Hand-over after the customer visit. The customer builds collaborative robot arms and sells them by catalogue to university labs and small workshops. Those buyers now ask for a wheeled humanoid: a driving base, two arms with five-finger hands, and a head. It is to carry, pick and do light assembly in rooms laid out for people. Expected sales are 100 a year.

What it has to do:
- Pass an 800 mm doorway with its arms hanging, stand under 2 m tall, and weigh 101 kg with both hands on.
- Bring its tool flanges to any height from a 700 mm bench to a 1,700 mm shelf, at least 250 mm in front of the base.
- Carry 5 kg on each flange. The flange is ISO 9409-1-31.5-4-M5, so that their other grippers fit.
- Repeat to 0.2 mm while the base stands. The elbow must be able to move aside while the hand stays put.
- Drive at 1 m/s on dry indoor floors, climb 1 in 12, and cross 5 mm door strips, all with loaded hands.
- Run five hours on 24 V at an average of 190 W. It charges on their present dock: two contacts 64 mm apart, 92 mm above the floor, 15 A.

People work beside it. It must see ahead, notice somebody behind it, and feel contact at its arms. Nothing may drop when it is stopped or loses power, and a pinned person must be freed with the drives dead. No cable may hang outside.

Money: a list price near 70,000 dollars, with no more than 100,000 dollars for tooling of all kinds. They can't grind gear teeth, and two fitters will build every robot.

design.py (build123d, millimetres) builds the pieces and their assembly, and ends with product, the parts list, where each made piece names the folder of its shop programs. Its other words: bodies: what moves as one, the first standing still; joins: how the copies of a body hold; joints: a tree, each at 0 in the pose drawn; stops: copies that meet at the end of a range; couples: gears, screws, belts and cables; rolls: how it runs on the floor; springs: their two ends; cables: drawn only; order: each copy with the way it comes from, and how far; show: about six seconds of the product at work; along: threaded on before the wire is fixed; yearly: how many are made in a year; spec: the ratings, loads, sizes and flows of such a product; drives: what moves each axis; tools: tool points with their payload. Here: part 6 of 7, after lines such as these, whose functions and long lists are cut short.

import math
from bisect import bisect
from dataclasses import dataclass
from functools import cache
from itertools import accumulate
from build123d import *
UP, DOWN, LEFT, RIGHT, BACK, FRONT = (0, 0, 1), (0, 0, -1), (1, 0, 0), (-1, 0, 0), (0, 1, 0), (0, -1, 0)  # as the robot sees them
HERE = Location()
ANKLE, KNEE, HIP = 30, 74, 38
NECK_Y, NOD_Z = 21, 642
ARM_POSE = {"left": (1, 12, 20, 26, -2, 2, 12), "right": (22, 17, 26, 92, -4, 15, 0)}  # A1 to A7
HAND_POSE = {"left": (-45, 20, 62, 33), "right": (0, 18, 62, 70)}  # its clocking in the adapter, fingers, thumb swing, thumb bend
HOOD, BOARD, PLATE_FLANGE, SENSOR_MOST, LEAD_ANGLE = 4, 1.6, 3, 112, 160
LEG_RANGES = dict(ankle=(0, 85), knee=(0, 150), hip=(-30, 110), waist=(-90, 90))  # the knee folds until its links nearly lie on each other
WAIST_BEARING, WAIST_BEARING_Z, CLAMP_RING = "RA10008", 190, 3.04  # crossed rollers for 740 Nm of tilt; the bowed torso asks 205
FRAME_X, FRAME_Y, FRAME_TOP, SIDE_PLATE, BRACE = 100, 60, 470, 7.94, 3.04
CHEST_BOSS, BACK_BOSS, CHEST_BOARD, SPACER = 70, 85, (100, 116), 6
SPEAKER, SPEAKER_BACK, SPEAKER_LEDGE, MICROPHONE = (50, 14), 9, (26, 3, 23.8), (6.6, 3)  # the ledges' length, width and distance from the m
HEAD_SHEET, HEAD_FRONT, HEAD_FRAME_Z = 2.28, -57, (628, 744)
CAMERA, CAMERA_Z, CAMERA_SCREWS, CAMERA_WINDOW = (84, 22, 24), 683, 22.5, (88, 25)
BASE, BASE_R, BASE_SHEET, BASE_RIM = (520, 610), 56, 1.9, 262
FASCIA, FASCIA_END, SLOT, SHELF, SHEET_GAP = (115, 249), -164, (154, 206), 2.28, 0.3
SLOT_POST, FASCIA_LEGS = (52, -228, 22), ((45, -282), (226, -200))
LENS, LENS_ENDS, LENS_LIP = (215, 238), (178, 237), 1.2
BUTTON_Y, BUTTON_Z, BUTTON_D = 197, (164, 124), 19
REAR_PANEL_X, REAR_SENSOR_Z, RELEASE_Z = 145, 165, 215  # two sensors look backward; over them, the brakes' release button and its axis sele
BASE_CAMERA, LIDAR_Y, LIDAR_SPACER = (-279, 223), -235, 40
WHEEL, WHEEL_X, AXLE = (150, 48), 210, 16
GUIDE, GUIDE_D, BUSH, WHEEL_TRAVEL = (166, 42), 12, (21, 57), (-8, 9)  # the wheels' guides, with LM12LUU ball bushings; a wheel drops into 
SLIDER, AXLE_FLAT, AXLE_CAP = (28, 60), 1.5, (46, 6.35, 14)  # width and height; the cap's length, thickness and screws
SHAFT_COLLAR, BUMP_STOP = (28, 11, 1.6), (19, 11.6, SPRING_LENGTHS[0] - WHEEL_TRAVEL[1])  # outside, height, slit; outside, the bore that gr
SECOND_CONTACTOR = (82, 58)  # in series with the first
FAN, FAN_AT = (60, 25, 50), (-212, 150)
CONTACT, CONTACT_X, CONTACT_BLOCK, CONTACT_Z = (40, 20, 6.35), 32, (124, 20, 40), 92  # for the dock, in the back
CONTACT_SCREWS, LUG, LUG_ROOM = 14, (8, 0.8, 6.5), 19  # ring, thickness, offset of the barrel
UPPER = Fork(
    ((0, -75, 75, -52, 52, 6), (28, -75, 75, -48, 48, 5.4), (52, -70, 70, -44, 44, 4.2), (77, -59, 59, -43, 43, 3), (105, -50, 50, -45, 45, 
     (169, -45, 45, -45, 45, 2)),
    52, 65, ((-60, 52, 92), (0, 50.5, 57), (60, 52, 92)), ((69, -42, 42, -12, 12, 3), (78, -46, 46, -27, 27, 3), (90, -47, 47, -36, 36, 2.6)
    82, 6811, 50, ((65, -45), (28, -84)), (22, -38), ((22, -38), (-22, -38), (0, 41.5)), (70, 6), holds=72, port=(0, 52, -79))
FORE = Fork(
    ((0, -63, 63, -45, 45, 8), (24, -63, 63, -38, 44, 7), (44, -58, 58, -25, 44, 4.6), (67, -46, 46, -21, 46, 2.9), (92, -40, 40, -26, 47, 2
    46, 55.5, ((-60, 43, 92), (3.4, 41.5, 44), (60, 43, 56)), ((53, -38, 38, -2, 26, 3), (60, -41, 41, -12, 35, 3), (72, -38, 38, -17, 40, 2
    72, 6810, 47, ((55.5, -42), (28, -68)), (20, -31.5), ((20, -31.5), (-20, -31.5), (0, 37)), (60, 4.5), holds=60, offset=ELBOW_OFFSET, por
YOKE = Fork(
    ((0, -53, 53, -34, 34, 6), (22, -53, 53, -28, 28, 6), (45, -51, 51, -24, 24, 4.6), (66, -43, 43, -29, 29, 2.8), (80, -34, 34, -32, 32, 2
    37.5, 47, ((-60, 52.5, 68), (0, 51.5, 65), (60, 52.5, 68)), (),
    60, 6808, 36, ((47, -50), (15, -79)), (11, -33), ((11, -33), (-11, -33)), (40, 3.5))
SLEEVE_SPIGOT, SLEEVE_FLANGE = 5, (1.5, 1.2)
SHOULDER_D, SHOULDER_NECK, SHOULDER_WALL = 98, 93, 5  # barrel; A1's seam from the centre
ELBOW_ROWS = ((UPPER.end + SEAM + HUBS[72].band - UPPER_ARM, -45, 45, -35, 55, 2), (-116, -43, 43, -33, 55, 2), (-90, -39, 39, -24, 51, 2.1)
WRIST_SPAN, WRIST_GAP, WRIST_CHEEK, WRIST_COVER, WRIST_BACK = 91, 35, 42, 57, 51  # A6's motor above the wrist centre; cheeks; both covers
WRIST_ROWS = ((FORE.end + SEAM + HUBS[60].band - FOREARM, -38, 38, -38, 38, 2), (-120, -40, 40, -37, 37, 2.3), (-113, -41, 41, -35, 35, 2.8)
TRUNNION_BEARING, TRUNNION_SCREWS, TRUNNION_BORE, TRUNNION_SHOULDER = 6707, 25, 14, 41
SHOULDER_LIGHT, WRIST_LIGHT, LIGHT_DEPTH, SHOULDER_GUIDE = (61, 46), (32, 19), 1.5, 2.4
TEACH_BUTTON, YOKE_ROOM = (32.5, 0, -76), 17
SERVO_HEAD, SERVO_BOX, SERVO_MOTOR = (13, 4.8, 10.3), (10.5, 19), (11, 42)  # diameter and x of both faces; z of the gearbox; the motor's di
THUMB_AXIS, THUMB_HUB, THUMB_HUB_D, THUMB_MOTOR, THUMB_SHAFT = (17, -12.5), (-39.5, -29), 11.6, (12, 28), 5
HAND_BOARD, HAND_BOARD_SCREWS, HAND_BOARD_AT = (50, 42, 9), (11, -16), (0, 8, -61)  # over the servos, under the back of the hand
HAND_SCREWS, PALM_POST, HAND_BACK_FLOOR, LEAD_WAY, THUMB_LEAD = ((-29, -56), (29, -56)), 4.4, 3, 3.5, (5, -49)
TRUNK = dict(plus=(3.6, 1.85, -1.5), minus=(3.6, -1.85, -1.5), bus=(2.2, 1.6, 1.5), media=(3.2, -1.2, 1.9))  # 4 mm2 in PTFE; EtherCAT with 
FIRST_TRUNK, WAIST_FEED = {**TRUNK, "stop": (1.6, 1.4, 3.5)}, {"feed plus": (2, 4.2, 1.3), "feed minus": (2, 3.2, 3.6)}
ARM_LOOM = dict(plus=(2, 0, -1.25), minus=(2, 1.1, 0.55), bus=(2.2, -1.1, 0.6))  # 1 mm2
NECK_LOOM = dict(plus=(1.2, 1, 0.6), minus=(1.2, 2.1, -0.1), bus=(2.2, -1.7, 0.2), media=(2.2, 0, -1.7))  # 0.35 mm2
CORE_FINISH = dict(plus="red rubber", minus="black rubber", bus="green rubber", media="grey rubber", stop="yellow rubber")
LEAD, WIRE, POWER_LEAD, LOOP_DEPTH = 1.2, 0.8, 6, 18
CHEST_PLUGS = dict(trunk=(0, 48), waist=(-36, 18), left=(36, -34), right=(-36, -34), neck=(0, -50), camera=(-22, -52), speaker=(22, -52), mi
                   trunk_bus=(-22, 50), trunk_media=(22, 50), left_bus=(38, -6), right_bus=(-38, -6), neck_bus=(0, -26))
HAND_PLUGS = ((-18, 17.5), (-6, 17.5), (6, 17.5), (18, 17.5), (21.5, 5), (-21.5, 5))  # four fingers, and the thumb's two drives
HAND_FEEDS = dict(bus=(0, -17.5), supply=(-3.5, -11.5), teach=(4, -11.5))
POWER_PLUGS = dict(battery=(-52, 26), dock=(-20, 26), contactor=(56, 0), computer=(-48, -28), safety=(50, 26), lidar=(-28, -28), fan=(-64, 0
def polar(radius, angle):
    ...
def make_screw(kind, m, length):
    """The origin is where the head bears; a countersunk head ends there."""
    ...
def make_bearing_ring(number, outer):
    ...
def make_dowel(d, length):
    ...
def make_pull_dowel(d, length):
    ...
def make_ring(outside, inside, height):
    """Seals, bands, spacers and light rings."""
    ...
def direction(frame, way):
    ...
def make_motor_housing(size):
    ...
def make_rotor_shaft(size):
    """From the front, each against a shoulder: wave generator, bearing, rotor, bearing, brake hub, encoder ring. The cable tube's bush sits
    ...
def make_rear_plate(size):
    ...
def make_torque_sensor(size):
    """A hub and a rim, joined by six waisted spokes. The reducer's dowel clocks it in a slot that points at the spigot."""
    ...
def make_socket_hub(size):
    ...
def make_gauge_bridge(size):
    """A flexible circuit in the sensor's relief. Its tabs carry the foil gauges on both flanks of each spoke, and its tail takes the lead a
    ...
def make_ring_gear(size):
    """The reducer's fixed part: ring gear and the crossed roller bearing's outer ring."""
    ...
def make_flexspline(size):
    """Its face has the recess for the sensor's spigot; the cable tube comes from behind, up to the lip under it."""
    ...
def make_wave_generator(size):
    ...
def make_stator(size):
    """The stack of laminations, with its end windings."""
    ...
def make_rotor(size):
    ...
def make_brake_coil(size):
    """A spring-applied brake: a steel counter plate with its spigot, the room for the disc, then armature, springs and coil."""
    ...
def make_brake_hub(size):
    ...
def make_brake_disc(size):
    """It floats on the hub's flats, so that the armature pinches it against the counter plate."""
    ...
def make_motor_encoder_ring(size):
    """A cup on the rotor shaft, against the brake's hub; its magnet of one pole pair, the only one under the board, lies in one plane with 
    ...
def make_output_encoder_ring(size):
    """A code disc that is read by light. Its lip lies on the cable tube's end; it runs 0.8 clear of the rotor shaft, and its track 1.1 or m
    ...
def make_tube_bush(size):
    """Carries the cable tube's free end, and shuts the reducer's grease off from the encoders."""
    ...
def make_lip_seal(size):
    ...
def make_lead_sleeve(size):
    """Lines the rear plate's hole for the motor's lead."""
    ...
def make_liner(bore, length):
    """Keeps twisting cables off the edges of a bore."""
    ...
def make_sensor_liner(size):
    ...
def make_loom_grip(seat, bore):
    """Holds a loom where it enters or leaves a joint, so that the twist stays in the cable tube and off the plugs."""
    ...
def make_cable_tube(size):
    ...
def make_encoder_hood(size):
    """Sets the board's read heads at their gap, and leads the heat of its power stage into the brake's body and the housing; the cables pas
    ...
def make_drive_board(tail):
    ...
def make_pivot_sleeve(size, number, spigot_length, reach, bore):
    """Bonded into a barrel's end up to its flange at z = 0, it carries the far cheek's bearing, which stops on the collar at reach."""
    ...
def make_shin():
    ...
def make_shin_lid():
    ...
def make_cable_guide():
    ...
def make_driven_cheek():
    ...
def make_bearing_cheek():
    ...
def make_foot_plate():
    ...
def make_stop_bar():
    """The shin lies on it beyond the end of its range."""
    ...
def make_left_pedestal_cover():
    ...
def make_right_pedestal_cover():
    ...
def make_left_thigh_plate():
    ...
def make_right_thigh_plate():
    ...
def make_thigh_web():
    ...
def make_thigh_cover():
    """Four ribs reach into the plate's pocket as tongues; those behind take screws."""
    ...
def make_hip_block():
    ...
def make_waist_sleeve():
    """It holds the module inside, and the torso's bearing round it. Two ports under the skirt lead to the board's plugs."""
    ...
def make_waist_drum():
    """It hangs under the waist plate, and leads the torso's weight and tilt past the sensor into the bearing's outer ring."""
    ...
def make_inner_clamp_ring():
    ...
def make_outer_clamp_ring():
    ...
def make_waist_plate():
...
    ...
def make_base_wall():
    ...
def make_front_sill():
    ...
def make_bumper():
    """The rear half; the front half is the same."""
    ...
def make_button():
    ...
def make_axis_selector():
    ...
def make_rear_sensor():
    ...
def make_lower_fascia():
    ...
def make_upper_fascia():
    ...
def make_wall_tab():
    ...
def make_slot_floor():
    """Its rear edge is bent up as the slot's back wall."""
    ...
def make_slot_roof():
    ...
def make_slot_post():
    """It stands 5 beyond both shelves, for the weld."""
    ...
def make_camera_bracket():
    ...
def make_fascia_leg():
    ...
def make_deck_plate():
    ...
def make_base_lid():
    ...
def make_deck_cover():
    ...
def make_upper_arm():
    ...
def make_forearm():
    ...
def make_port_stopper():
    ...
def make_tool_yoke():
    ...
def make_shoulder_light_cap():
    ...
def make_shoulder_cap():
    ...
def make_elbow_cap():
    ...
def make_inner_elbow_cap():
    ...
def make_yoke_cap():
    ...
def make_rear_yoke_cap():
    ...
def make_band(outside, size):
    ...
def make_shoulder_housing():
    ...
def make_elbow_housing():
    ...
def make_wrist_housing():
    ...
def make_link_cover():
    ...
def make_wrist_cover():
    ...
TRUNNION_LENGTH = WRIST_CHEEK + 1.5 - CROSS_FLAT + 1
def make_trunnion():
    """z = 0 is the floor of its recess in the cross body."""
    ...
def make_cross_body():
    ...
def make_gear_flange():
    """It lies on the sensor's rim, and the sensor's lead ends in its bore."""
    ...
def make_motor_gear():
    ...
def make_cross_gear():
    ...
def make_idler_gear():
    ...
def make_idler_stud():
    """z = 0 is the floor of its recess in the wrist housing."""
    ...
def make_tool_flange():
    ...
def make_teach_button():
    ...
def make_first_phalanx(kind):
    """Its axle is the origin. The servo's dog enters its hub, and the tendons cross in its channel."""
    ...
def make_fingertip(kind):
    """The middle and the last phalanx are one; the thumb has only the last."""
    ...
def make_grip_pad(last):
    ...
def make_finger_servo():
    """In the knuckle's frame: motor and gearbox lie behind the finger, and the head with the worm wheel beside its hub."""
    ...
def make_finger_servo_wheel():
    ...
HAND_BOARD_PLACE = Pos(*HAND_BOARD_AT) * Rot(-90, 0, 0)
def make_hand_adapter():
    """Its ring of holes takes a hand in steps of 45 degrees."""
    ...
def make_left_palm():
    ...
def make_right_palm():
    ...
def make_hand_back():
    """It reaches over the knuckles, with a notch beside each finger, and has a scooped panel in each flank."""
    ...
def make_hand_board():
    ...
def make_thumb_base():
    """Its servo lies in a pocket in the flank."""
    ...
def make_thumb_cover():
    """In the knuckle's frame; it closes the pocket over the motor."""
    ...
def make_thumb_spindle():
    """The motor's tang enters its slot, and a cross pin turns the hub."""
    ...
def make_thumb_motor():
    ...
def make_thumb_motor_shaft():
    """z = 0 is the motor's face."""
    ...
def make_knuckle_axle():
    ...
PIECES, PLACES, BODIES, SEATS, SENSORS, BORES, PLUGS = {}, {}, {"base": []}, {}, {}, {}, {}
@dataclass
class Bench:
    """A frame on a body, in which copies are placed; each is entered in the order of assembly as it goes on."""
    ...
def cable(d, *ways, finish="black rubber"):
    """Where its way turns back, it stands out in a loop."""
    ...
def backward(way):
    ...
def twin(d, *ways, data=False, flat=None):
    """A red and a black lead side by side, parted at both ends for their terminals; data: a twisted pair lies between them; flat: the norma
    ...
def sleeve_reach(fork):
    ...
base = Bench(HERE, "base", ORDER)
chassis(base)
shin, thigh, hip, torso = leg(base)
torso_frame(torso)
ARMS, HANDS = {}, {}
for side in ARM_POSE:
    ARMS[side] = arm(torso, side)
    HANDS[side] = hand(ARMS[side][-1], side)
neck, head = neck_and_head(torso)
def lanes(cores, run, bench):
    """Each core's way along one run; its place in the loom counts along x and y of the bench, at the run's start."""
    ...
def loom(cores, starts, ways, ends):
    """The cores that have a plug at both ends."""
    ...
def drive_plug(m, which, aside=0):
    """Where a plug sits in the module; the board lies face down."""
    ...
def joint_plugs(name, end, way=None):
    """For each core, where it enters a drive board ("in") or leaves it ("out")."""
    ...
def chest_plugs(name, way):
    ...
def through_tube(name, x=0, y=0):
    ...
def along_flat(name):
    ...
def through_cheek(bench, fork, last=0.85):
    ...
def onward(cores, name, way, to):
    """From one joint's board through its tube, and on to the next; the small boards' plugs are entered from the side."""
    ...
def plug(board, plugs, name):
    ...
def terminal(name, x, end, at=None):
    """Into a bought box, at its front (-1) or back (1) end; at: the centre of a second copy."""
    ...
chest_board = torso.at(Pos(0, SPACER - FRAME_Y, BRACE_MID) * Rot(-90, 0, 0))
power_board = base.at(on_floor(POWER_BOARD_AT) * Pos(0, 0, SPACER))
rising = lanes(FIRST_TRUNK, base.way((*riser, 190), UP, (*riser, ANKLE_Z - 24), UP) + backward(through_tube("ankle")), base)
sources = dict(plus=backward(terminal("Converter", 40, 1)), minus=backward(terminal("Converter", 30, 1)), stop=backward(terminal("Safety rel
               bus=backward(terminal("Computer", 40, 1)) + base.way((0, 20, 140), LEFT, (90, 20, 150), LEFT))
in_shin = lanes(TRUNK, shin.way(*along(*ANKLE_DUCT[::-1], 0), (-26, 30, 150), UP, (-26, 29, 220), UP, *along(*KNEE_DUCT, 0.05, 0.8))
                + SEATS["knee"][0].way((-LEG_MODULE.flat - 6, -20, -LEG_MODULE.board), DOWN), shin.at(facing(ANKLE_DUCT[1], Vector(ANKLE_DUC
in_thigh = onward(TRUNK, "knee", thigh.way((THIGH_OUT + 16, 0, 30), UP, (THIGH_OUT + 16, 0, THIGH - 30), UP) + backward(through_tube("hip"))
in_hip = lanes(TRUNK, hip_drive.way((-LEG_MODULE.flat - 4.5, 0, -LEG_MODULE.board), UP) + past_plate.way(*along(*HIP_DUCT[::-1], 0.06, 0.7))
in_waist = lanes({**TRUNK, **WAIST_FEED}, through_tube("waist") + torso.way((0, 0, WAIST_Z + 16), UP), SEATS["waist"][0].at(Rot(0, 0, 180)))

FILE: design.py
loom(TRUNK, joint_plugs("hip", "out"), {core: in_hip[core] + in_waist[core] * (core != "bus") for core in TRUNK}, {**chest_plugs("trunk", DOWN), "bus": joint_plugs("waist", "in")["bus"]})
cable(TRUNK["bus"][0], joint_plugs("waist", "out")["bus"], in_waist["bus"], chest_plugs("trunk", DOWN)["bus"], finish=CORE_FINISH["bus"])
for core in ("plus", "minus"):
    cable(WAIST_FEED[f"feed {core}"][0], chest_plugs("waist", UP)[core], backward(in_waist[f"feed {core}"]), joint_plugs("waist", "in")[core], finish=CORE_FINISH[core])
cable(TRUNK["media"][0], backward(terminal("Computer", 50, 1)), base.way((10, 16, 134), LEFT, (90, 16, 144), LEFT), *(ways["media"] for ways in (rising, in_shin, in_thigh, in_hip, in_waist)),
      backward(plug(chest_board, CHEST_PLUGS, "trunk_media")), finish=CORE_FINISH["media"])

behind_neck = torso.at(Pos(0, NECK_Y - 6, 470))
loom(NECK_LOOM, chest_plugs("neck", UP), lanes(NECK_LOOM, behind_neck.way((-8, -10, 0), UP), behind_neck), joint_plugs("neck yaw", "in"))
in_neck = onward(NECK_LOOM, "neck yaw", neck.way((-4, NECK_Y - 1, 590), (-1, -0.2, 1), (-30.5, NECK_Y - 8, 622), UP), "neck pitch")
cable(NECK_LOOM["media"][0], plug(chest_board, CHEST_PLUGS, "camera"), behind_neck.way((0, 0, 0), UP), in_neck["media"], neck.way((-35, NECK_Y - 4, 635), (0, 0.3, 1)), through_tube("neck pitch", *NECK_LOOM["media"][1:]),
      head.way((HEAD_SIDE + 11, 8, 662), (0, -1, 2), (HEAD_SIDE, 10, 700), RIGHT, (0, -26, CAMERA_Z), FRONT, (0, HEAD_FRONT, CAMERA_Z), FRONT), finish=CORE_FINISH["media"])
for name, seat, depth in (("speaker", SPEAKER_AT, SPEAKER[1]), ("microphone", MICROPHONE_AT, MICROPHONE[1])):
    twin(LEAD, plug(chest_board, CHEST_PLUGS, name), torso.way((20, -FRAME_Y, 425), FRONT), torso.at(seat).way((0, 0, -depth), UP))

for side, (shoulder, upper, elbow, forearm, wrist, cross, tool) in ARMS.items():
    s, (flange, palm_, thumb), axis = 1 if side == "left" else -1, HANDS[side], {k: f"{side} A{k}" for k in range(1, 8)}
    loom(ARM_LOOM, chest_plugs(side, UP), lanes(ARM_LOOM, torso.way((s * 60, -10, 450), UP), torso), joint_plugs(axis[1], "in"))
    onward(ARM_LOOM, axis[1], shoulder.way((-44, 29, 4), (1, 0.4, 0.1)) + along_flat(axis[2]), axis[2])
    onward(ARM_LOOM, axis[2], through_cheek(upper, UPPER, 0.7) + upper.way((5, -24, -75), (0.5, 1, 0), (12, -2, -75), BACK), axis[3])
    onward(ARM_LOOM, axis[3], elbow.way((14, 15, 44), DOWN, (2, 22, 32.5), (-1, 0.4, -0.1), (-17, 30, 22), (-0.7, 0.7, -1), (-21, 41, 12), (0.1, 0.6, -1)), axis[4])
    onward(ARM_LOOM, axis[4], through_cheek(forearm, FORE, 0.6) + forearm.way((8, -24, -58), (1, 1, 0.1), (20, -4, -57), BACK), axis[5])
    onward(ARM_LOOM, axis[5], wrist.way((0, 11, 124), (0, 0.7, -1), (-3, 23, WRIST_SPAN + 24), (-0.4, 1, -0.3), (-9, 33, WRIST_SPAN + 17), (-0.4, 0.2, -1)), axis[6])
    run = wrist.way((0, WRIST_CHEEK + 3.5, WRIST_SPAN - 30), DOWN, (0, WRIST_CHEEK + 4.3, 9), DOWN) + cross.way((-37, 1, 0), LEFT, (-26.5, 12, 0), BACK, (-26, 22, 0), (0.3, 1, 0), (-20, 31, 0), (0.8, 1, 0))
    loom(ARM_LOOM, joint_plugs(axis[6], "out", run[:1]), lanes(ARM_LOOM, run, wrist), joint_plugs(axis[7], "in", run))
    board = palm_.at(HAND_BOARD_PLACE)
    ways = lanes(ARM_LOOM, through_tube(axis[7]) + through_cheek(tool, YOKE, 0.7) + flange.way((0, -7, 20), (0, 1, -0.6), (0, 0, 9), DOWN) + palm_.way((0, 3.5, -13), (0, 0.2, -1), (0, 5, -24), (0, 0.2, -1), (0, 13, -36), (0, 1, -0.7)), SEATS[axis[7]][0])
    x, y = HAND_FEEDS["supply"]
    ends = {core: board.way((*place, BOARD + 4.5), BACK) for core, place in dict(plus=(x + 1, y), minus=(x - 1, y), bus=HAND_FEEDS["bus"]).items()}
    loom(ARM_LOOM, joint_plugs(axis[7], "out"), ways, ends)
    for k, bench, (_, bore_), reach, bend in ((2, upper, SHOULDER_LIGHT, (0, -UPPER.face - 4.5, 0), 5), (6, wrist, WRIST_LIGHT, (0, 2.5 - WRIST_COVER, WRIST_SPAN), 3.5)):
        seat, m, _ = SEATS[axis[k]]
        twin(WIRE, seat.way(drive_plug(m, "supply in"), DOWN), through_tube(axis[k], 1.2 - BORES[axis[k]] / 2, -1), bench.at(Pos(*reach)).way((-4, bend, 0), FRONT, (-bore_ / 2, 0, 0), RIGHT), flat=direction(bench.frame, FRONT))
    twin(WIRE, board.way((*HAND_FEEDS["teach"], BOARD + 4.5), FRONT), palm_.way((4.5, 13, -36), (0, -1, 0.7), (4.2, 5, -24), UP, (4, 3.5, -13), UP), flange.way((3.4, 0, 12), UP), tool.way((TEACH_BUTTON[0] - 11, *TEACH_BUTTON[1:]), LEFT))
    for place, name in zip(HAND_PLUGS, ("little", "ring", "middle", "index")[::s]):
        twin(WIRE, board.way((*place, BOARD + 4), BACK), PLUGS[f"{side} {name} finger"].way((5, SERVO_MOTOR[0] / 2, SERVO_BOX[1] - 2.5), FRONT), data=True)
    edge, (lead_x, lead_z) = HAND_BOARD[0] / 2 + 1.8, THUMB_LEAD
    twin(WIRE, board.way((*HAND_PLUGS[4 + (s < 0)], BOARD + 4), (s, 0, 0)), palm_.way((s * (edge + 1), 9, -67), FRONT, (s * 20, 4, -69), (-s, -1, 0)),
         PLUGS[f"{side} thumb swing"].way((s * 1.4, THUMB_MOTOR[0] / 2, 4 - THUMB_MOTOR[1]), FRONT), data=True)
    twin(WIRE, board.way((*HAND_PLUGS[4 + (s > 0)], BOARD + 4), (-s, 0, 0)), palm_.way((-s * (edge + 1), 9, -64), FRONT, (-s * 20, 3, -58), (s, -1, 0.5), (s * lead_x, -17, lead_z), FRONT, (s * lead_x, -25, lead_z), FRONT),
         PLUGS[f"{side} thumb"].way((0, -12, SERVO_MOTOR[1] - 2.5), BACK, (0, -SERVO_MOTOR[0] / 2, SERVO_MOTOR[1] - 2.5), BACK), data=True)

for dx, colour in ((5, "red rubber"), (-5, "black rubber")):
    for name, end in (("battery", terminal("Battery", dx - 100, -1)), ("contactor", base.way((18, 19 - dx, FLOOR_TOP + 40), (1, -0.4, 0)) + terminal("Contactor", dx, -1))):
        x, y = POWER_PLUGS[name]
        cable(POWER_LEAD, power_board.way((x + dx, y, BOARD + 8), UP), end, finish=colour)
    cable(POWER_LEAD, backward(terminal("Contactor", dx, 1)), base.way((60, 97 - dx, FLOOR_TOP + 33), LEFT), terminal("Contactor", -dx, 1, SECOND_CONTACTOR), finish=colour)
    switched = backward(terminal("Contactor", -dx, -1, SECOND_CONTACTOR))
    cable(POWER_LEAD, switched, terminal("Converter", -dx, 1), finish=colour)
    cable(POWER_LEAD, switched, base.way((70 - dx, 14, 130), UP, (-dx, -30, 150), FRONT, (-dx, -150, 140), FRONT, (-60, dx - 168, 125), RIGHT), terminal("Wheel driver", 30 - dx, 1), finish=colour)
    x, y = POWER_PLUGS["dock"]
    lug = -math.copysign(CONTACT_X, dx)
    cable(4, power_board.way((x + dx, y, BOARD + 8), UP), base.way((-165 + dx, 110, 140), BACK, (-165 + dx, 230, 140), BACK, (-110, 268, 100 - dx), LEFT, (lug - 20, 268, 100 - dx), LEFT,
                                                                   (lug, CONTACT_FRONT + 3, CONTACT_Z + LUG[2]), BACK, (lug, CONTACT_BACK - 10, CONTACT_Z + LUG[2]), BACK), finish=colour)
cable(4, backward(terminal("Converter", 35, -1)), terminal("Brake resistor", 0, 1))
cable(4, backward(terminal("Computer", -20, -1)), terminal("Wheel driver", -10, 1), finish="green rubber")
for centre in (None, SECOND_CONTACTOR):  # each contactor's coil and mirror contact, and the precharge round both
    cable(3, backward(terminal("Safety relay", -8, -1)), terminal("Contactor", 14, -1, centre))
    cable(2, backward(terminal("Contactor", -5 if centre else 5, -1, centre)), terminal("Precharge unit", 8 if centre else 0, 1), finish="red rubber")
cable(2, backward(terminal("Safety relay", -8, -1)), base.way((60, 22, 118), RIGHT), terminal("Precharge unit", -8, 1))
cable(3, backward(terminal("Safety relay", -4, -1)), base.way((60, 24, 140), RIGHT, (-40, 24, 125), RIGHT), terminal("Computer", 10, 1))
for dx in (0, 3):  # both stop lines of the wheels and their brakes
    cable(2, backward(terminal("Safety relay", 3 + dx, -1)), base.way((100 + dx, 0, 156), (-1, -1, 0), (14 + dx, -90, 156), FRONT, (14 + dx, -150, 140), FRONT, (-70, -163, 112 + dx), RIGHT),
          terminal("Wheel driver", 8 + dx, 1), finish=CORE_FINISH["stop"])
twin(1.5, backward(terminal("Safety relay", 9, -1)), base.way((134, 0, 160), FRONT, (150, -70, 160), (1, -1, -0.3)), terminal("Release supply", 10, 1))
for x, dx, core in ((40, -5, "plus"), (30, -10, "minus")):
    cable(1.5, backward(terminal("Release supply", dx, 1)), base.way((150 + dx, -72, 150), (-1, 1, 0.3), (132 + dx, 0, 140), BACK), terminal("Converter", x, 1), finish=CORE_FINISH[core])
for z in (REAR_SENSOR_Z, RELEASE_Z):
    for place, s in zip(rear_panel_places(z), (1, -1)):
        end = terminal("Computer", -45, 1) if (z, s) == (RELEASE_Z, -1) else base.way((112 + 8 * s, 100, 145), DOWN) + terminal("Safety relay", 3 * s - 6, 1)
        cable(3, base.at(place).way((0, 0, -32), DOWN), base.way((s * 160, 210, z), FRONT, (s * 150, 115, z), (-s, -2, 0)), end)
cable(2, backward(terminal("Converter", 18, 1)), terminal("Safety relay", 0, -1), finish="red rubber")
for name, end in (("computer", terminal("Computer", -30, 1)), ("bus", terminal("Computer", 20, 1)), ("safety", terminal("Safety relay", 0, 1))):
    cable(4, plug(power_board, POWER_PLUGS, name), end)
twin(LEAD, plug(power_board, POWER_PLUGS, "fan"), base.way((-140, 72, 122), RIGHT, (-182, 78, 122), (-1, 0.4, -0.3), (FAN_AT[0] + 10, FAN_AT[1] - FAN[0] / 2, FLOOR_TOP + 18), BACK))
lidar = base.at(Pos(0, LIDAR_Y + 28, FLOOR_TOP + LIDAR_SPACER + 20))
cable(4, plug(power_board, POWER_PLUGS, "lidar"), base.way((-8, -20, 138), FRONT), lidar.way((8, 0, 0), FRONT))
cable(4, backward(terminal("Computer", 52, -1)), lidar.way((-12, 0, 0), FRONT), finish="green rubber")
cable(3, backward(terminal("Computer", 30, -1)), base.way((-SLOT_POST[0], SLOT_POST[1], SLOT[0] - 6), UP, (-SLOT_POST[0], SLOT_POST[1], SLOT[1] + 4), UP, (0, *BASE_CAMERA), FRONT))

for s in (1, -1):
    axle = Bench(HERE, f"{'left' if s > 0 else 'right'} slider", [])
    cable(5, axle.way((s * (GUIDE[0] - SLIDER[0] / 2 - 2), 0, WHEEL[0] / 2), (-s, 0, 0), (s * 131, 14, 96), (0, 0.5, 1)),
          base.way((s * 140, -10, 146), FRONT, (s * 143, -120, 140), FRONT, (-143 + 30 * (s + 1), -160, 135), (-s - 1, -1, -1)), terminal("Wheel driver", 10 * s - 30, 1))
    for end in (1, -1):
        x, y = polar(BASE_R - BASE_SHEET - 2.5, 45)
        strip = (s * (CORNER[0] + x), end * (CORNER[1] + y), sum(LENS) / 2)
        twin(LEAD, plug(power_board, POWER_PLUGS, "lights"), base.way((s * GUIDE[0], 80 * end, 228), (s, 0, 0), (s * 205, 120 * end, 226), (0, end, 0), strip, (s, end, 0)))
for place, start in zip(button_places(), (plug(power_board, POWER_PLUGS, "buttons"), backward(terminal("Safety relay", 6, 1)))):
    twin(1.5, start, base.way((140, 98, 175), LEFT), base.at(place).way((0, 0, -32), UP))


# ================================================================ at work
def posture(leg_angles, waist, neck_angles, arm_angles, grip):
    """Joint values for angles counted from upright and hanging, the same in both arms; grip: the fingers' bend."""
    values = {name: angle - posed for name, angle, posed in zip(LEG_RANGES, (*leg_angles, waist), (ANKLE, KNEE, HIP, 0))}
    values.update(zip(("neck yaw", "neck pitch"), neck_angles))
    for side, pose in ARM_POSE.items():
        values.update({f"{side} A{k + 1}": angle - posed for k, (angle, posed) in enumerate(zip(arm_angles, pose))})
        _, bend, swing, thumb_bend = HAND_POSE[side]
        values.update({f"{side} {name} finger": grip - bend for name in ("index", "middle", "ring", "little")})
        values.update({f"{side} thumb": 0.7 * grip - thumb_bend, f"{side} thumb swing": 10 + grip - swing})
    return values


HAND_OPEN, HAND_SHUT = 3, 42
REACHING, CARRYING = (50, 12, 5, 55, 0, 10, 0), (15, 14, 10, 95, 0, 0, 15)
if __name__ == "__main__":
    assembly = Compound(children=[
        PLACES["Floor plate"][0] * make_floor_plate(),  # Floor plate-1
        *[place * make_wheel_slider() for place in PLACES["Wheel slider"]],  # Wheel slider
        *[place * make_ring(BUSH[0], GUIDE_D + 0.02, BUSH[1]) for place in PLACES["Guide bush"]],  # Guide bush
        *[place * make_guide_column() for place in PLACES["Guide column"]],  # Guide column
        *[place * make_ring(*BUMP_STOP) for place in PLACES["Bump stop"]],  # Bump stop
        *[place * make_wheel_spring() for place in PLACES["Wheel spring"]],  # Wheel spring
        *[place * make_shaft_collar() for place in PLACES["Shaft collar"]],  # Shaft collar
        *[place * make_screw("ISO4762", 4, 10) for place in PLACES["Screw M4x10"]],  # Screw M4x10
        *[place * make_screw("ISO10642", 6, 20) for place in PLACES["Countersunk screw M6x20"]],  # Countersunk screw M6x20
        *[place * make_hub_stator() for place in PLACES["Hub stator"]],  # Hub stator
        *[place * make_hub_wheel() for place in PLACES["Hub wheel"]],  # Hub wheel
        *[place * make_axle_cap() for place in PLACES["Axle cap"]],  # Axle cap
        *[place * make_screw("ISO4762", 6, 20) for place in PLACES["Screw M6x20"]],  # Screw M6x20
        *[place * make_post() for place in PLACES["Post"]],  # Post
        *[place * make_screw("ISO10642", 8, 20) for place in PLACES["Countersunk screw M8x20"]],  # Countersunk screw M8x20
        *[place * make_castor_stem() for place in PLACES["Castor stem"]],  # Castor stem
        *[place * make_castor_fork() for place in PLACES["Castor fork"]],  # Castor fork
        *[place * make_castor_wheels() for place in PLACES["Castor wheels"]],  # Castor wheels
        *[place * make_nut(12, 18, 10.8) for place in PLACES["Nut M12"]],  # Nut M12
        PLACES["Battery"][0] * make_unit("Battery"),  # Battery-1
        *[place * make_screw("ISO4762", 6, 10) for place in PLACES["Screw M6x10"]],  # Screw M6x10
        PLACES["Computer"][0] * make_unit("Computer"),  # Computer-1
        PLACES["Converter"][0] * make_unit("Converter"),  # Converter-1
        PLACES["Wheel driver"][0] * make_unit("Wheel driver"),  # Wheel driver-1
        PLACES["Brake resistor"][0] * make_unit("Brake resistor"),  # Brake resistor-1
        *[place * make_unit("Contactor") for place in PLACES["Contactor"]],  # Contactor
        PLACES["Safety relay"][0] * make_unit("Safety relay"),  # Safety relay-1
        PLACES["Precharge unit"][0] * make_unit("Precharge unit"),  # Precharge unit-1
        PLACES["Release supply"][0] * make_unit("Release supply"),  # Release supply-1
        *[place * make_ring(6, 3.2, SPACER) for place in PLACES["Board spacer"]],  # Board spacer
        PLACES["Power board"][0] * make_power_board(),  # Power board-1
        *[place * make_screw("ISO4762", 3, 12) for place in PLACES["Screw M3x12"]],  # Screw M3x12
        PLACES["Fan"][0] * make_fan(),  # Fan-1
        *[place * make_screw("ISO4762", 4, 30) for place in PLACES["Screw M4x30"]],  # Screw M4x30
        PLACES["Contact block"][0] * make_contact_block(),  # Contact block-1
        *[place * make_charging_contact() for place in PLACES["Charging contact"]],  # Charging contact
        *[place * make_screw("ISO4762", 4, 25) for place in PLACES["Screw M4x25"]],  # Screw M4x25
        *[place * make_cable_lug() for place in PLACES["Cable lug"]],  # Cable lug
        *[place * make_screw("ISO4762", 4, 6) for place in PLACES["Screw M4x6"]],  # Screw M4x6
        *[place * make_screw("ISO4762", 5, 16) for place in PLACES["Screw M5x16"]],  # Screw M5x16
        *[place * make_ring(8, 3.2, LIDAR_SPACER) for place in PLACES["Lidar spacer"]],  # Lidar spacer
        PLACES["Lidar"][0] * make_lidar(),  # Lidar-1
        *[place * make_screw("ISO4762", 3, 50) for place in PLACES["Screw M3x50"]],  # Screw M3x50
        PLACES["Slot floor"][0] * make_slot_floor(),  # Slot floor-1
        *[place * make_dowel(4, 10) for place in PLACES["Stud M4"]],  # Stud M4
        PLACES["Lower fascia"][0] * make_lower_fascia(),  # Lower fascia-1
        *[place * make_slot_post() for place in PLACES["Slot post"]],  # Slot post
        PLACES["Slot roof"][0] * make_slot_roof(),  # Slot roof-1
        PLACES["Upper fascia"][0] * make_upper_fascia(),  # Upper fascia-1
        PLACES["Camera bracket"][0] * make_camera_bracket(),  # Camera bracket-1
        *[place * make_fascia_leg() for place in PLACES["Fascia leg"]],  # Fascia leg
        *[place * make_depth_camera() for place in PLACES["Depth camera"]],  # Depth camera
        *[place * make_screw("ISO4762", 3, 8) for place in PLACES["Screw M3x8"]],  # Screw M3x8
        *[place * make_corner_lens() for place in PLACES["Corner lens"]],  # Corner lens
        *[place * make_corner_leds() for place in PLACES["Corner LED strip"]],  # Corner LED strip
        *[place * make_screw("ISO4762", 4, 16) for place in PLACES["Screw M4x16"]],  # Screw M4x16
        PLACES["Base wall"][0] * make_base_wall(),  # Base wall-1
        *[place * make_wall_tab() for place in PLACES["Wall tab"]],  # Wall tab
        PLACES["Start button"][0] * make_button(),  # Start button-1
        *[place * make_nut(BUTTON_D, 22, 3) for place in PLACES["Button nut"]],  # Button nut
        PLACES["Stop button"][0] * make_button(),  # Stop button-1
        PLACES["Release button"][0] * make_button(),  # Release button-1
        PLACES["Axis selector"][0] * make_axis_selector(),  # Axis selector-1
        *[place * make_rear_sensor() for place in PLACES["Rear sensor"]],  # Rear sensor
        *[place * make_screw("ISO7380", 3, 6) for place in PLACES["Button screw M3x6"]],  # Button screw M3x6
        PLACES["Front sill"][0] * make_front_sill(),  # Front sill-1
        *[place * make_bumper() for place in PLACES["Bumper"]],  # Bumper
        *[place * make_screw("ISO10642", 4, 20) for place in PLACES["Countersunk screw M4x20"]],  # Countersunk screw M4x20
        PLACES["Deck plate"][0] * make_deck_plate(),  # Deck plate-1
        PLACES["Base lid"][0] * make_base_lid(),  # Base lid-1
        PLACES["Deck cover"][0] * make_deck_cover(),  # Deck cover-1
        *[place * make_screw("ISO10642", 3, 12) for place in PLACES["Countersunk screw M3x12"]],  # Countersunk screw M3x12
        PLACES["Shin"][0] * make_shin(),  # Shin-1
        PLACES["Cable guide"][0] * make_cable_guide(),  # Cable guide-1
        *[place * make_screw("ISO4762", 4, 50) for place in PLACES["Screw M4x50"]],  # Screw M4x50
        *[place * make_motor_housing(128) for place in PLACES["Motor housing 128"]],  # Motor housing 128
        *[place * make_bearing_ring(6806, outer=False) for place in PLACES["Bearing 6806 inner ring"]],  # Bearing 6806 inner ring
        *[place * make_bearing_ring(6806, outer=True) for place in PLACES["Bearing 6806 outer ring"]],  # Bearing 6806 outer ring
        *[place * make_stator(128) for place in PLACES["Stator 128"]],  # Stator 128
        *[place * make_rotor_shaft(128) for place in PLACES["Rotor shaft 128"]],  # Rotor shaft 128
        *[place * make_rotor(128) for place in PLACES["Rotor 128"]],  # Rotor 128
        *[place * make_tube_bush(128) for place in PLACES["Tube bush 128"]],  # Tube bush 128
        *[place * make_rear_plate(128) for place in PLACES["Rear plate 128"]],  # Rear plate 128
        *[place * make_lead_sleeve(128) for place in PLACES["Lead sleeve 128"]],  # Lead sleeve 128
        *[place * make_brake_coil(128) for place in PLACES["Brake coil 128"]],  # Brake coil 128
        *[place * make_brake_disc(128) for place in PLACES["Brake disc 128"]],  # Brake disc 128
        *[place * make_brake_hub(128) for place in PLACES["Brake hub 128"]],  # Brake hub 128
        *[place * make_screw("ISO4762", 3, 20) for place in PLACES["Screw M3x20"]],  # Screw M3x20
        *[place * make_motor_encoder_ring(128) for place in PLACES["Motor encoder ring 128"]],  # Motor encoder ring 128
        *[place * make_ring_gear(128) for place in PLACES["Ring gear 128"]],  # Ring gear 128
        *[place * make_flexspline(128) for place in PLACES["Flexspline 128"]],  # Flexspline 128
        *[place * make_wave_generator(128) for place in PLACES["Wave generator 128"]],  # Wave generator 128
        *[place * make_screw("ISO4762", 6, 35) for place in PLACES["Screw M6x35"]],  # Screw M6x35
        *[place * make_lip_seal(128) for place in PLACES["Lip seal 128"]],  # Lip seal 128
        *[place * make_dowel(6, 16) for place in PLACES["Dowel 6x16"]],  # Dowel 6x16
        *[place * make_cable_tube(128) for place in PLACES["Cable tube 128"]],  # Cable tube 128
        *[place * make_output_encoder_ring(128) for place in PLACES["Output encoder ring 128"]],  # Output encoder ring 128
        *[place * make_encoder_hood(128) for place in PLACES["Encoder hood 128"]],  # Encoder hood 128
        *[place * make_drive_board(76) for place in PLACES["Drive board 76"]],  # Drive board 76
        *[place * make_screw("ISO4762", 3, 10) for place in PLACES["Screw M3x10"]],  # Screw M3x10
        *[place * make_loom_grip(26, 10) for place in PLACES["Loom grip 26x10"]],  # Loom grip 26x10
        *[place * make_screw("ISO4762", 6, 45) for place in PLACES["Screw M6x45"]],  # Screw M6x45
        *[place * make_torque_sensor(128) for place in PLACES["Torque sensor 128"]],  # Torque sensor 128
        *[place * make_sensor_liner(128) for place in PLACES["Sensor liner 128"]],  # Sensor liner 128
        *[place * make_loom_grip(24, 10) for place in PLACES["Loom grip 24x10"]],  # Loom grip 24x10
        *[place * make_gauge_bridge(128) for place in PLACES["Gauge bridge 128"]],  # Gauge bridge 128
        *[place * make_screw("ISO4762", 8, 20) for place in PLACES["Screw M8x20"]],  # Screw M8x20
        PLACES["Shin lid"][0] * make_shin_lid(),  # Shin lid-1
        *[place * make_screw("ISO10642", 3, 8) for place in PLACES["Countersunk screw M3x8"]],  # Countersunk screw M3x8
        PLACES["Driven cheek"][0] * make_driven_cheek(),  # Driven cheek-1
        *[place * make_bearing_ring(6820, outer=False) for place in PLACES["Bearing 6820 inner ring"]],  # Bearing 6820 inner ring
        *[place * make_bearing_ring(6820, outer=True) for place in PLACES["Bearing 6820 outer ring"]],  # Bearing 6820 outer ring
        PLACES["Bearing cheek"][0] * make_bearing_cheek(),  # Bearing cheek-1
        PLACES["Foot plate"][0] * make_foot_plate(),  # Foot plate-1
        PLACES["Stop bar"][0] * make_stop_bar(),  # Stop bar-1
        *[place * make_screw("ISO10642", 5, 20) for place in PLACES["Countersunk screw M5x20"]],  # Countersunk screw M5x20
        PLACES["Button screw M4x8"][0] * make_screw("ISO7380", 4, 8),  # Button screw M4x8-1
        PLACES["Left pedestal cover"][0] * make_left_pedestal_cover(),  # Left pedestal cover-1
        PLACES["Right pedestal cover"][0] * make_right_pedestal_cover(),  # Right pedestal cover-1
        *[place * make_screw("ISO7380", 4, 12) for place in PLACES["Button screw M4x12"]],  # Button screw M4x12
        *[place * make_screw("ISO7380", 4, 10) for place in PLACES["Button screw M4x10"]],  # Button screw M4x10
        PLACES["Left thigh plate"][0] * make_left_thigh_plate(),  # Left thigh plate-1
        PLACES["Thigh web"][0] * make_thigh_web(),  # Thigh web-1
        *[place * make_screw("ISO4762", 6, 16) for place in PLACES["Screw M6x16"]],  # Screw M6x16
        PLACES["Hip block"][0] * make_hip_block(),  # Hip block-1
        *[place * make_screw("ISO7380", 5, 8) for place in PLACES["Button screw M5x8"]],  # Button screw M5x8
        PLACES["Right thigh plate"][0] * make_right_thigh_plate(),  # Right thigh plate-1
        *[place * make_thigh_cover() for place in PLACES["Thigh cover"]],  # Thigh cover
        *[place * make_screw("TAPPING", 2.2, 16) for place in PLACES["Tapping screw 2.2x16"]],  # Tapping screw 2.2x16
        PLACES["Waist sleeve"][0] * make_waist_sleeve(),  # Waist sleeve-1
        PLACES["Bearing RA10008 inner ring"][0] * make_bearing_ring(WAIST_BEARING, outer=False),  # Bearing RA10008 inner ring-1
        PLACES["Bearing RA10008 outer ring"][0] * make_bearing_ring(WAIST_BEARING, outer=True),  # Bearing RA10008 outer ring-1
        PLACES["Inner clamp ring"][0] * make_inner_clamp_ring(),  # Inner clamp ring-1
        PLACES["Waist drum"][0] * make_waist_drum(),  # Waist drum-1
        PLACES["Outer clamp ring"][0] * make_outer_clamp_ring(),  # Outer clamp ring-1
        *[place * make_motor_housing(82) for place in PLACES["Motor housing 82"]],  # Motor housing 82
        *[place * make_bearing_ring(6804, outer=False) for place in PLACES["Bearing 6804 inner ring"]],  # Bearing 6804 inner ring
        *[place * make_bearing_ring(6804, outer=True) for place in PLACES["Bearing 6804 outer ring"]],  # Bearing 6804 outer ring
        *[place * make_stator(82) for place in PLACES["Stator 82"]],  # Stator 82
        *[place * make_rotor_shaft(82) for place in PLACES["Rotor shaft 82"]],  # Rotor shaft 82
        *[place * make_rotor(82) for place in PLACES["Rotor 82"]],  # Rotor 82
        *[place * make_tube_bush(82) for place in PLACES["Tube bush 82"]],  # Tube bush 82
        *[place * make_rear_plate(82) for place in PLACES["Rear plate 82"]],  # Rear plate 82
        *[place * make_screw("ISO4762", 2.5, 8) for place in PLACES["Screw M2.5x8"]],  # Screw M2.5x8
        *[place * make_lead_sleeve(82) for place in PLACES["Lead sleeve 82"]],  # Lead sleeve 82
        *[place * make_brake_coil(82) for place in PLACES["Brake coil 82"]],  # Brake coil 82
        *[place * make_brake_disc(82) for place in PLACES["Brake disc 82"]],  # Brake disc 82
        *[place * make_brake_hub(82) for place in PLACES["Brake hub 82"]],  # Brake hub 82
        *[place * make_screw("ISO4762", 2.5, 12) for place in PLACES["Screw M2.5x12"]],  # Screw M2.5x12
        *[place * make_motor_encoder_ring(82) for place in PLACES["Motor encoder ring 82"]],  # Motor encoder ring 82
        *[place * make_ring_gear(82) for place in PLACES["Ring gear 82"]],  # Ring gear 82
        *[place * make_flexspline(82) for place in PLACES["Flexspline 82"]],  # Flexspline 82
        *[place * make_wave_generator(82) for place in PLACES["Wave generator 82"]],  # Wave generator 82
        *[place * make_screw("ISO4762", 3, 25) for place in PLACES["Screw M3x25"]],  # Screw M3x25
        *[place * make_lip_seal(82) for place in PLACES["Lip seal 82"]],  # Lip seal 82
        *[place * make_dowel(4, 12) for place in PLACES["Dowel 4x12"]],  # Dowel 4x12
        *[place * make_cable_tube(82) for place in PLACES["Cable tube 82"]],  # Cable tube 82
        *[place * make_output_encoder_ring(82) for place in PLACES["Output encoder ring 82"]],  # Output encoder ring 82
        *[place * make_encoder_hood(82) for place in PLACES["Encoder hood 82"]],  # Encoder hood 82
        *[place * make_drive_board(48) for place in PLACES["Drive board 48"]],  # Drive board 48
        *[place * make_screw("ISO4762", 2.5, 10) for place in PLACES["Screw M2.5x10"]],  # Screw M2.5x10
        PLACES["Loom grip 17x12"][0] * make_loom_grip(17, 12),  # Loom grip 17x12-1
        *[place * make_screw("ISO4762", 3, 35) for place in PLACES["Screw M3x35"]],  # Screw M3x35
        *[place * make_torque_sensor(82) for place in PLACES["Torque sensor 82"]],  # Torque sensor 82
        *[place * make_sensor_liner(82) for place in PLACES["Sensor liner 82"]],  # Sensor liner 82
        PLACES["Loom grip 15x12"][0] * make_loom_grip(15, 12),  # Loom grip 15x12-1
        *[place * make_gauge_bridge(82) for place in PLACES["Gauge bridge 82"]],  # Gauge bridge 82
        *[place * make_screw("ISO4762", 5, 12) for place in PLACES["Screw M5x12"]],  # Screw M5x12
        PLACES["Waist plate"][0] * make_waist_plate(),  # Waist plate-1
        *[place * make_screw("ISO4762", 5, 20) for place in PLACES["Screw M5x20"]],  # Screw M5x20
        PLACES["Waist ring"][0] * make_waist_ring(),  # Waist ring-1
        PLACES["Torque leaf"][0] * make_torque_leaf(),  # Torque leaf-1
        *[place * make_dowel(4, 24) for place in PLACES["Dowel 4x24"]],  # Dowel 4x24
        *[place * make_screw("ISO4762", 4, 20) for place in PLACES["Screw M4x20"]],  # Screw M4x20
        *[place * make_side_plate() for place in PLACES["Side plate"]],  # Side plate
        *[place * make_dowel(6, 20) for place in PLACES["Dowel 6x20"]],  # Dowel 6x20
        *[place * make_waist_skirt() for place in PLACES["Waist skirt"]],  # Waist skirt
        PLACES["Neck plate"][0] * make_neck_plate(),  # Neck plate-1
        *[place * make_motor_housing(52) for place in PLACES["Motor housing 52"]],  # Motor housing 52
        *[place * make_bearing_ring(6801, outer=False) for place in PLACES["Bearing 6801 inner ring"]],  # Bearing 6801 inner ring
        *[place * make_bearing_ring(6801, outer=True) for place in PLACES["Bearing 6801 outer ring"]],  # Bearing 6801 outer ring
        *[place * make_stator(52) for place in PLACES["Stator 52"]],  # Stator 52
        *[place * make_rotor_shaft(52) for place in PLACES["Rotor shaft 52"]],  # Rotor shaft 52
        *[place * make_rotor(52) for place in PLACES["Rotor 52"]],  # Rotor 52
        *[place * make_tube_bush(52) for place in PLACES["Tube bush 52"]],  # Tube bush 52
        *[place * make_rear_plate(52) for place in PLACES["Rear plate 52"]],  # Rear plate 52
        *[place * make_screw("ISO4762", 2, 10) for place in PLACES["Screw M2x10"]],  # Screw M2x10
        *[place * make_lead_sleeve(52) for place in PLACES["Lead sleeve 52"]],  # Lead sleeve 52
        *[place * make_brake_coil(52) for place in PLACES["Brake coil 52"]],  # Brake coil 52
        *[place * make_brake_disc(52) for place in PLACES["Brake disc 52"]],  # Brake disc 52
        *[place * make_brake_hub(52) for place in PLACES["Brake hub 52"]],  # Brake hub 52
        *[place * make_screw("ISO4762", 2, 8) for place in PLACES["Screw M2x8"]],  # Screw M2x8
        *[place * make_motor_encoder_ring(52) for place in PLACES["Motor encoder ring 52"]],  # Motor encoder ring 52
        *[place * make_ring_gear(52) for place in PLACES["Ring gear 52"]],  # Ring gear 52
        *[place * make_flexspline(52) for place in PLACES["Flexspline 52"]],  # Flexspline 52
        *[place * make_wave_generator(52) for place in PLACES["Wave generator 52"]],  # Wave generator 52
        *[place * make_screw("ISO4762", 2, 16) for place in PLACES["Screw M2x16"]],  # Screw M2x16
        *[place * make_lip_seal(52) for place in PLACES["Lip seal 52"]],  # Lip seal 52
        *[place * make_dowel(2, 6) for place in PLACES["Dowel 2x6"]],  # Dowel 2x6
        *[place * make_cable_tube(52) for place in PLACES["Cable tube 52"]],  # Cable tube 52
        *[place * make_output_encoder_ring(52) for place in PLACES["Output encoder ring 52"]],  # Output encoder ring 52
        *[place * make_encoder_hood(52) for place in PLACES["Encoder hood 52"]],  # Encoder hood 52
        *[place * make_drive_board(40) for place in PLACES["Drive board 40"]],  # Drive board 40
        *[place * make_loom_grip(11, 6) for place in PLACES["Loom grip 11x6"]],  # Loom grip 11x6
        *[place * make_screw("ISO4762", 2, 25) for place in PLACES["Screw M2x25"]],  # Screw M2x25
        *[place * make_torque_sensor(52) for place in PLACES["Torque sensor 52"]],  # Torque sensor 52
        *[place * make_sensor_liner(52) for place in PLACES["Sensor liner 52"]],  # Sensor liner 52
        *[place * make_loom_grip(8, 6) for place in PLACES["Loom grip 8x6"]],  # Loom grip 8x6
        *[place * make_gauge_bridge(52) for place in PLACES["Gauge bridge 52"]],  # Gauge bridge 52
        PLACES["Collar"][0] * make_collar(),  # Collar-1
        *[place * make_screw("TAPPING", 2.9, 16) for place in PLACES["Tapping screw 2.9x16"]],  # Tapping screw 2.9x16
        *[place * make_screw("ISO10642", 4, 16) for place in PLACES["Countersunk screw M4x16"]],  # Countersunk screw M4x16
        *[place * make_shoulder_tube() for place in PLACES["Shoulder tube"]],  # Shoulder tube
        *[place * make_brace() for place in PLACES["Brace"]],  # Brace
        PLACES["Chest board"][0] * make_chest_board(),  # Chest board-1
        *[place * make_loom_grip(17, 6) for place in PLACES["Loom grip 17x6"]],  # Loom grip 17x6
        *[place * make_loom_grip(15, 6) for place in PLACES["Loom grip 15x6"]],  # Loom grip 15x6
        *[place * make_socket_hub(82) for place in PLACES["Socket hub 82"]],  # Socket hub 82
        *[place * make_dowel(4, 32) for place in PLACES["Dowel 4x32"]],  # Dowel 4x32

        *[place * make_shoulder_housing() for place in PLACES["Shoulder housing"]],  # Shoulder housing
        *[place * make_screw("ISO10642", 6, 16) for place in PLACES["Countersunk screw M6x16"]],  # Countersunk screw M6x16
        *[place * make_band(SHOULDER_D - 2, 82) for place in PLACES["Shoulder band"]],  # Shoulder band
        *[place * make_upper_arm() for place in PLACES["Upper arm"]],  # Upper arm
        *[place * make_pull_dowel(4, 20) for place in PLACES["Pull dowel 4x20"]],  # Pull dowel 4x20
        *[place * make_pivot_sleeve(82, UPPER.bearing, SLEEVE_SPIGOT, sleeve_reach(UPPER), UPPER.bore) for place in PLACES["Pivot sleeve 82"]],  # Pivot sleeve 82
        *[place * make_bearing_ring(6811, outer=False) for place in PLACES["Bearing 6811 inner ring"]],  # Bearing 6811 inner ring
        *[place * make_bearing_ring(6811, outer=True) for place in PLACES["Bearing 6811 outer ring"]],  # Bearing 6811 outer ring
        *[place * make_dowel(3, 6) for place in PLACES["Dowel 3x6"]],  # Dowel 3x6
        *[place * make_shoulder_light_cap() for place in PLACES["Shoulder light cap"]],  # Shoulder light cap
        *[place * make_ring(SHOULDER_LIGHT[0] - 0.3, SHOULDER_LIGHT[1] + 0.3, SHOULDER_GUIDE) for place in PLACES["Shoulder light guide"]],  # Shoulder light guide
        *[place * make_ring(*SHOULDER_LIGHT, 1.2) for place in PLACES["Shoulder LED ring"]],  # Shoulder LED ring
        *[place * make_shoulder_cap() for place in PLACES["Shoulder cap"]],  # Shoulder cap
        *[place * make_screw("ISO4762", 2.5, 6) for place in PLACES["Screw M2.5x6"]],  # Screw M2.5x6
        *[place * make_motor_housing(72) for place in PLACES["Motor housing 72"]],  # Motor housing 72
        *[place * make_bearing_ring(6803, outer=False) for place in PLACES["Bearing 6803 inner ring"]],  # Bearing 6803 inner ring
        *[place * make_bearing_ring(6803, outer=True) for place in PLACES["Bearing 6803 outer ring"]],  # Bearing 6803 outer ring
        *[place * make_stator(72) for place in PLACES["Stator 72"]],  # Stator 72
        *[place * make_rotor_shaft(72) for place in PLACES["Rotor shaft 72"]],  # Rotor shaft 72
        *[place * make_rotor(72) for place in PLACES["Rotor 72"]],  # Rotor 72
        *[place * make_tube_bush(72) for place in PLACES["Tube bush 72"]],  # Tube bush 72
        *[place * make_rear_plate(72) for place in PLACES["Rear plate 72"]],  # Rear plate 72
        *[place * make_lead_sleeve(72) for place in PLACES["Lead sleeve 72"]],  # Lead sleeve 72
        *[place * make_brake_coil(72) for place in PLACES["Brake coil 72"]],  # Brake coil 72
        *[place * make_brake_disc(72) for place in PLACES["Brake disc 72"]],  # Brake disc 72
        *[place * make_brake_hub(72) for place in PLACES["Brake hub 72"]],  # Brake hub 72
        *[place * make_motor_encoder_ring(72) for place in PLACES["Motor encoder ring 72"]],  # Motor encoder ring 72
        *[place * make_ring_gear(72) for place in PLACES["Ring gear 72"]],  # Ring gear 72
        *[place * make_flexspline(72) for place in PLACES["Flexspline 72"]],  # Flexspline 72
        *[place * make_wave_generator(72) for place in PLACES["Wave generator 72"]],  # Wave generator 72
        *[place * make_lip_seal(72) for place in PLACES["Lip seal 72"]],  # Lip seal 72
        *[place * make_dowel(4, 10) for place in PLACES["Dowel 4x10"]],  # Dowel 4x10
        *[place * make_cable_tube(72) for place in PLACES["Cable tube 72"]],  # Cable tube 72
        *[place * make_output_encoder_ring(72) for place in PLACES["Output encoder ring 72"]],  # Output encoder ring 72
        *[place * make_encoder_hood(72) for place in PLACES["Encoder hood 72"]],  # Encoder hood 72
        *[place * make_torque_sensor(72) for place in PLACES["Torque sensor 72"]],  # Torque sensor 72
        *[place * make_sensor_liner(72) for place in PLACES["Sensor liner 72"]],  # Sensor liner 72
        *[place * make_loom_grip(12, 6) for place in PLACES["Loom grip 12x6"]],  # Loom grip 12x6
        *[place * make_gauge_bridge(72) for place in PLACES["Gauge bridge 72"]],  # Gauge bridge 72
        *[place * make_port_stopper() for place in PLACES["Port stopper"]],  # Port stopper
        *[place * make_socket_hub(72) for place in PLACES["Socket hub 72"]],  # Socket hub 72
        *[place * make_dowel(4, 30) for place in PLACES["Dowel 4x30"]],  # Dowel 4x30
        *[place * make_elbow_housing() for place in PLACES["Elbow housing"]],  # Elbow housing
        *[place * make_screw("ISO10642", 5, 16) for place in PLACES["Countersunk screw M5x16"]],  # Countersunk screw M5x16
        *[place * make_band(2 * ELBOW_ROWS[0][2], 72) for place in PLACES["Upper arm band"]],  # Upper arm band
        *[place * make_forearm() for place in PLACES["Forearm"]],  # Forearm
        *[place * make_pull_dowel(4, 16) for place in PLACES["Pull dowel 4x16"]],  # Pull dowel 4x16
        *[place * make_screw("ISO4762", 4, 12) for place in PLACES["Screw M4x12"]],  # Screw M4x12
        *[place * make_pivot_sleeve(72, FORE.bearing, SLEEVE_SPIGOT, sleeve_reach(FORE), FORE.bore) for place in PLACES["Pivot sleeve 72"]],  # Pivot sleeve 72
        *[place * make_bearing_ring(6810, outer=False) for place in PLACES["Bearing 6810 inner ring"]],  # Bearing 6810 inner ring
        *[place * make_bearing_ring(6810, outer=True) for place in PLACES["Bearing 6810 outer ring"]],  # Bearing 6810 outer ring
        *[place * make_elbow_cap() for place in PLACES["Elbow cap"]],  # Elbow cap
        *[place * make_inner_elbow_cap() for place in PLACES["Inner elbow cap"]],  # Inner elbow cap
        *[place * make_motor_housing(60) for place in PLACES["Motor housing 60"]],  # Motor housing 60
        *[place * make_bearing_ring(6802, outer=False) for place in PLACES["Bearing 6802 inner ring"]],  # Bearing 6802 inner ring
        *[place * make_bearing_ring(6802, outer=True) for place in PLACES["Bearing 6802 outer ring"]],  # Bearing 6802 outer ring
        *[place * make_stator(60) for place in PLACES["Stator 60"]],  # Stator 60
        *[place * make_rotor_shaft(60) for place in PLACES["Rotor shaft 60"]],  # Rotor shaft 60
        *[place * make_rotor(60) for place in PLACES["Rotor 60"]],  # Rotor 60
        *[place * make_tube_bush(60) for place in PLACES["Tube bush 60"]],  # Tube bush 60
        *[place * make_rear_plate(60) for place in PLACES["Rear plate 60"]],  # Rear plate 60
        *[place * make_lead_sleeve(60) for place in PLACES["Lead sleeve 60"]],  # Lead sleeve 60
        *[place * make_brake_coil(60) for place in PLACES["Brake coil 60"]],  # Brake coil 60
        *[place * make_brake_disc(60) for place in PLACES["Brake disc 60"]],  # Brake disc 60
        *[place * make_brake_hub(60) for place in PLACES["Brake hub 60"]],  # Brake hub 60
        *[place * make_motor_encoder_ring(60) for place in PLACES["Motor encoder ring 60"]],  # Motor encoder ring 60
        *[place * make_ring_gear(60) for place in PLACES["Ring gear 60"]],  # Ring gear 60
        *[place * make_flexspline(60) for place in PLACES["Flexspline 60"]],  # Flexspline 60
        *[place * make_wave_generator(60) for place in PLACES["Wave generator 60"]],  # Wave generator 60
        *[place * make_screw("ISO4762", 2.5, 20) for place in PLACES["Screw M2.5x20"]],  # Screw M2.5x20
        *[place * make_lip_seal(60) for place in PLACES["Lip seal 60"]],  # Lip seal 60
        *[place * make_cable_tube(60) for place in PLACES["Cable tube 60"]],  # Cable tube 60
        *[place * make_output_encoder_ring(60) for place in PLACES["Output encoder ring 60"]],  # Output encoder ring 60
        *[place * make_encoder_hood(60) for place in PLACES["Encoder hood 60"]],  # Encoder hood 60
        *[place * make_screw("ISO4762", 2.5, 25) for place in PLACES["Screw M2.5x25"]],  # Screw M2.5x25
        *[place * make_torque_sensor(60) for place in PLACES["Torque sensor 60"]],  # Torque sensor 60
        *[place * make_sensor_liner(60) for place in PLACES["Sensor liner 60"]],  # Sensor liner 60
        *[place * make_gauge_bridge(60) for place in PLACES["Gauge bridge 60"]],  # Gauge bridge 60
        *[place * make_socket_hub(60) for place in PLACES["Socket hub 60"]],  # Socket hub 60
        *[place * make_wrist_housing() for place in PLACES["Wrist housing"]],  # Wrist housing
        *[place * make_band(2 * WRIST_ROWS[0][2], 60) for place in PLACES["Forearm band"]],  # Forearm band
        *[place * make_gear_flange() for place in PLACES["Gear flange"]],  # Gear flange
        *[place * make_screw("ISO10642", 3, 10) for place in PLACES["Countersunk screw M3x10"]],  # Countersunk screw M3x10
        *[place * make_cross_body() for place in PLACES["Cross body"]],  # Cross body
        *[place * make_tool_yoke() for place in PLACES["Tool yoke"]],  # Tool yoke
        *[place * make_pivot_sleeve(60, YOKE.bearing, SLEEVE_SPIGOT, sleeve_reach(YOKE), YOKE.bore) for place in PLACES["Pivot sleeve 60"]],  # Pivot sleeve 60
        *[place * make_bearing_ring(6808, outer=False) for place in PLACES["Bearing 6808 inner ring"]],  # Bearing 6808 inner ring
        *[place * make_bearing_ring(6808, outer=True) for place in PLACES["Bearing 6808 outer ring"]],  # Bearing 6808 outer ring
        *[place * make_yoke_cap() for place in PLACES["Yoke cap"]],  # Yoke cap
        *[place * make_rear_yoke_cap() for place in PLACES["Rear yoke cap"]],  # Rear yoke cap
        *[place * make_teach_button() for place in PLACES["Teach button"]],  # Teach button
        *[place * make_tool_flange() for place in PLACES["Tool flange"]],  # Tool flange
        *[place * make_bearing_ring(6707, outer=False) for place in PLACES["Bearing 6707 inner ring"]],  # Bearing 6707 inner ring
        *[place * make_bearing_ring(6707, outer=True) for place in PLACES["Bearing 6707 outer ring"]],  # Bearing 6707 outer ring
        *[place * make_trunnion() for place in PLACES["Trunnion"]],  # Trunnion
        *[place * make_liner(TRUNNION_BORE, TRUNNION_LENGTH) for place in PLACES["Trunnion liner"]],  # Trunnion liner
        *[place * make_motor_gear() for place in PLACES["Motor gear"]],  # Motor gear
        *[place * make_cross_gear() for place in PLACES["Cross gear"]],  # Cross gear
        *[place * make_screw("ISO10642", 3, 25) for place in PLACES["Countersunk screw M3x25"]],  # Countersunk screw M3x25
        *[place * make_idler_stud() for place in PLACES["Idler stud"]],  # Idler stud
        *[place * make_screw("ISO4762", 3, 16) for place in PLACES["Screw M3x16"]],  # Screw M3x16
        *[place * make_idler_gear() for place in PLACES["Idler gear"]],  # Idler gear
        *[place * make_link_cover() for place in PLACES["Link cover"]],  # Link cover
        *[place * make_ring(WRIST_LIGHT[0] - 0.3, WRIST_LIGHT[1] + 0.3, 1.2) for place in PLACES["Wrist light guide"]],  # Wrist light guide
        *[place * make_ring(*WRIST_LIGHT, 1.2) for place in PLACES["Wrist LED ring"]],  # Wrist LED ring
        *[place * make_wrist_cover() for place in PLACES["Wrist cover"]],  # Wrist cover
        *[place * make_dowel(5, 10) for place in PLACES["Dowel 5x10"]],  # Dowel 5x10
        *[place * make_hand_adapter() for place in PLACES["Hand adapter"]],  # Hand adapter
        PLACES["Left palm"][0] * make_left_palm(),  # Left palm-1
        *[place * make_thumb_motor() for place in PLACES["Thumb motor"]],  # Thumb motor
        *[place * make_thumb_motor_shaft() for place in PLACES["Thumb motor shaft"]],  # Thumb motor shaft
        *[place * make_thumb_base() for place in PLACES["Thumb base"]],  # Thumb base
        *[place * make_first_phalanx("Thumb") for place in PLACES["Thumb phalanx"]],  # Thumb phalanx
        *[place * make_fingertip("Thumb") for place in PLACES["Thumb tip"]],  # Thumb tip
        *[place * make_dowel(3, 12) for place in PLACES["Dowel 3x12"]],  # Dowel 3x12
        *[place * make_grip_pad(True) for place in PLACES["Tip pad"]],  # Tip pad
        *[place * make_finger_servo() for place in PLACES["Finger servo"]],  # Finger servo
        *[place * make_finger_servo_wheel() for place in PLACES["Finger servo wheel"]],  # Finger servo wheel
        *[place * make_dowel(3, 14) for place in PLACES["Dowel 3x14"]],  # Dowel 3x14
        *[place * make_thumb_cover() for place in PLACES["Thumb cover"]],  # Thumb cover
        *[place * make_thumb_spindle() for place in PLACES["Thumb spindle"]],  # Thumb spindle
        *[place * make_dowel(2, 10) for place in PLACES["Dowel 2x10"]],  # Dowel 2x10
        *[place * make_first_phalanx("Finger") for place in PLACES["Finger phalanx"]],  # Finger phalanx
        *[place * make_grip_pad(False) for place in PLACES["Finger pad"]],  # Finger pad
        *[place * make_fingertip("Finger") for place in PLACES["Finger tip"]],  # Finger tip
        *[place * make_knuckle_axle() for place in PLACES["Knuckle axle"]],  # Knuckle axle
        *[place * make_hand_board() for place in PLACES["Hand board"]],  # Hand board
        *[place * make_screw("ISO4762", 2, 6) for place in PLACES["Screw M2x6"]],  # Screw M2x6
        *[place * make_hand_back() for place in PLACES["Hand back"]],  # Hand back
        *[place * make_screw("ISO7380", 3, 8) for place in PLACES["Button screw M3x8"]],  # Button screw M3x8
        PLACES["Right palm"][0] * make_right_palm(),  # Right palm-1
        PLACES["Chest shell"][0] * make_chest_shell(),  # Chest shell-1
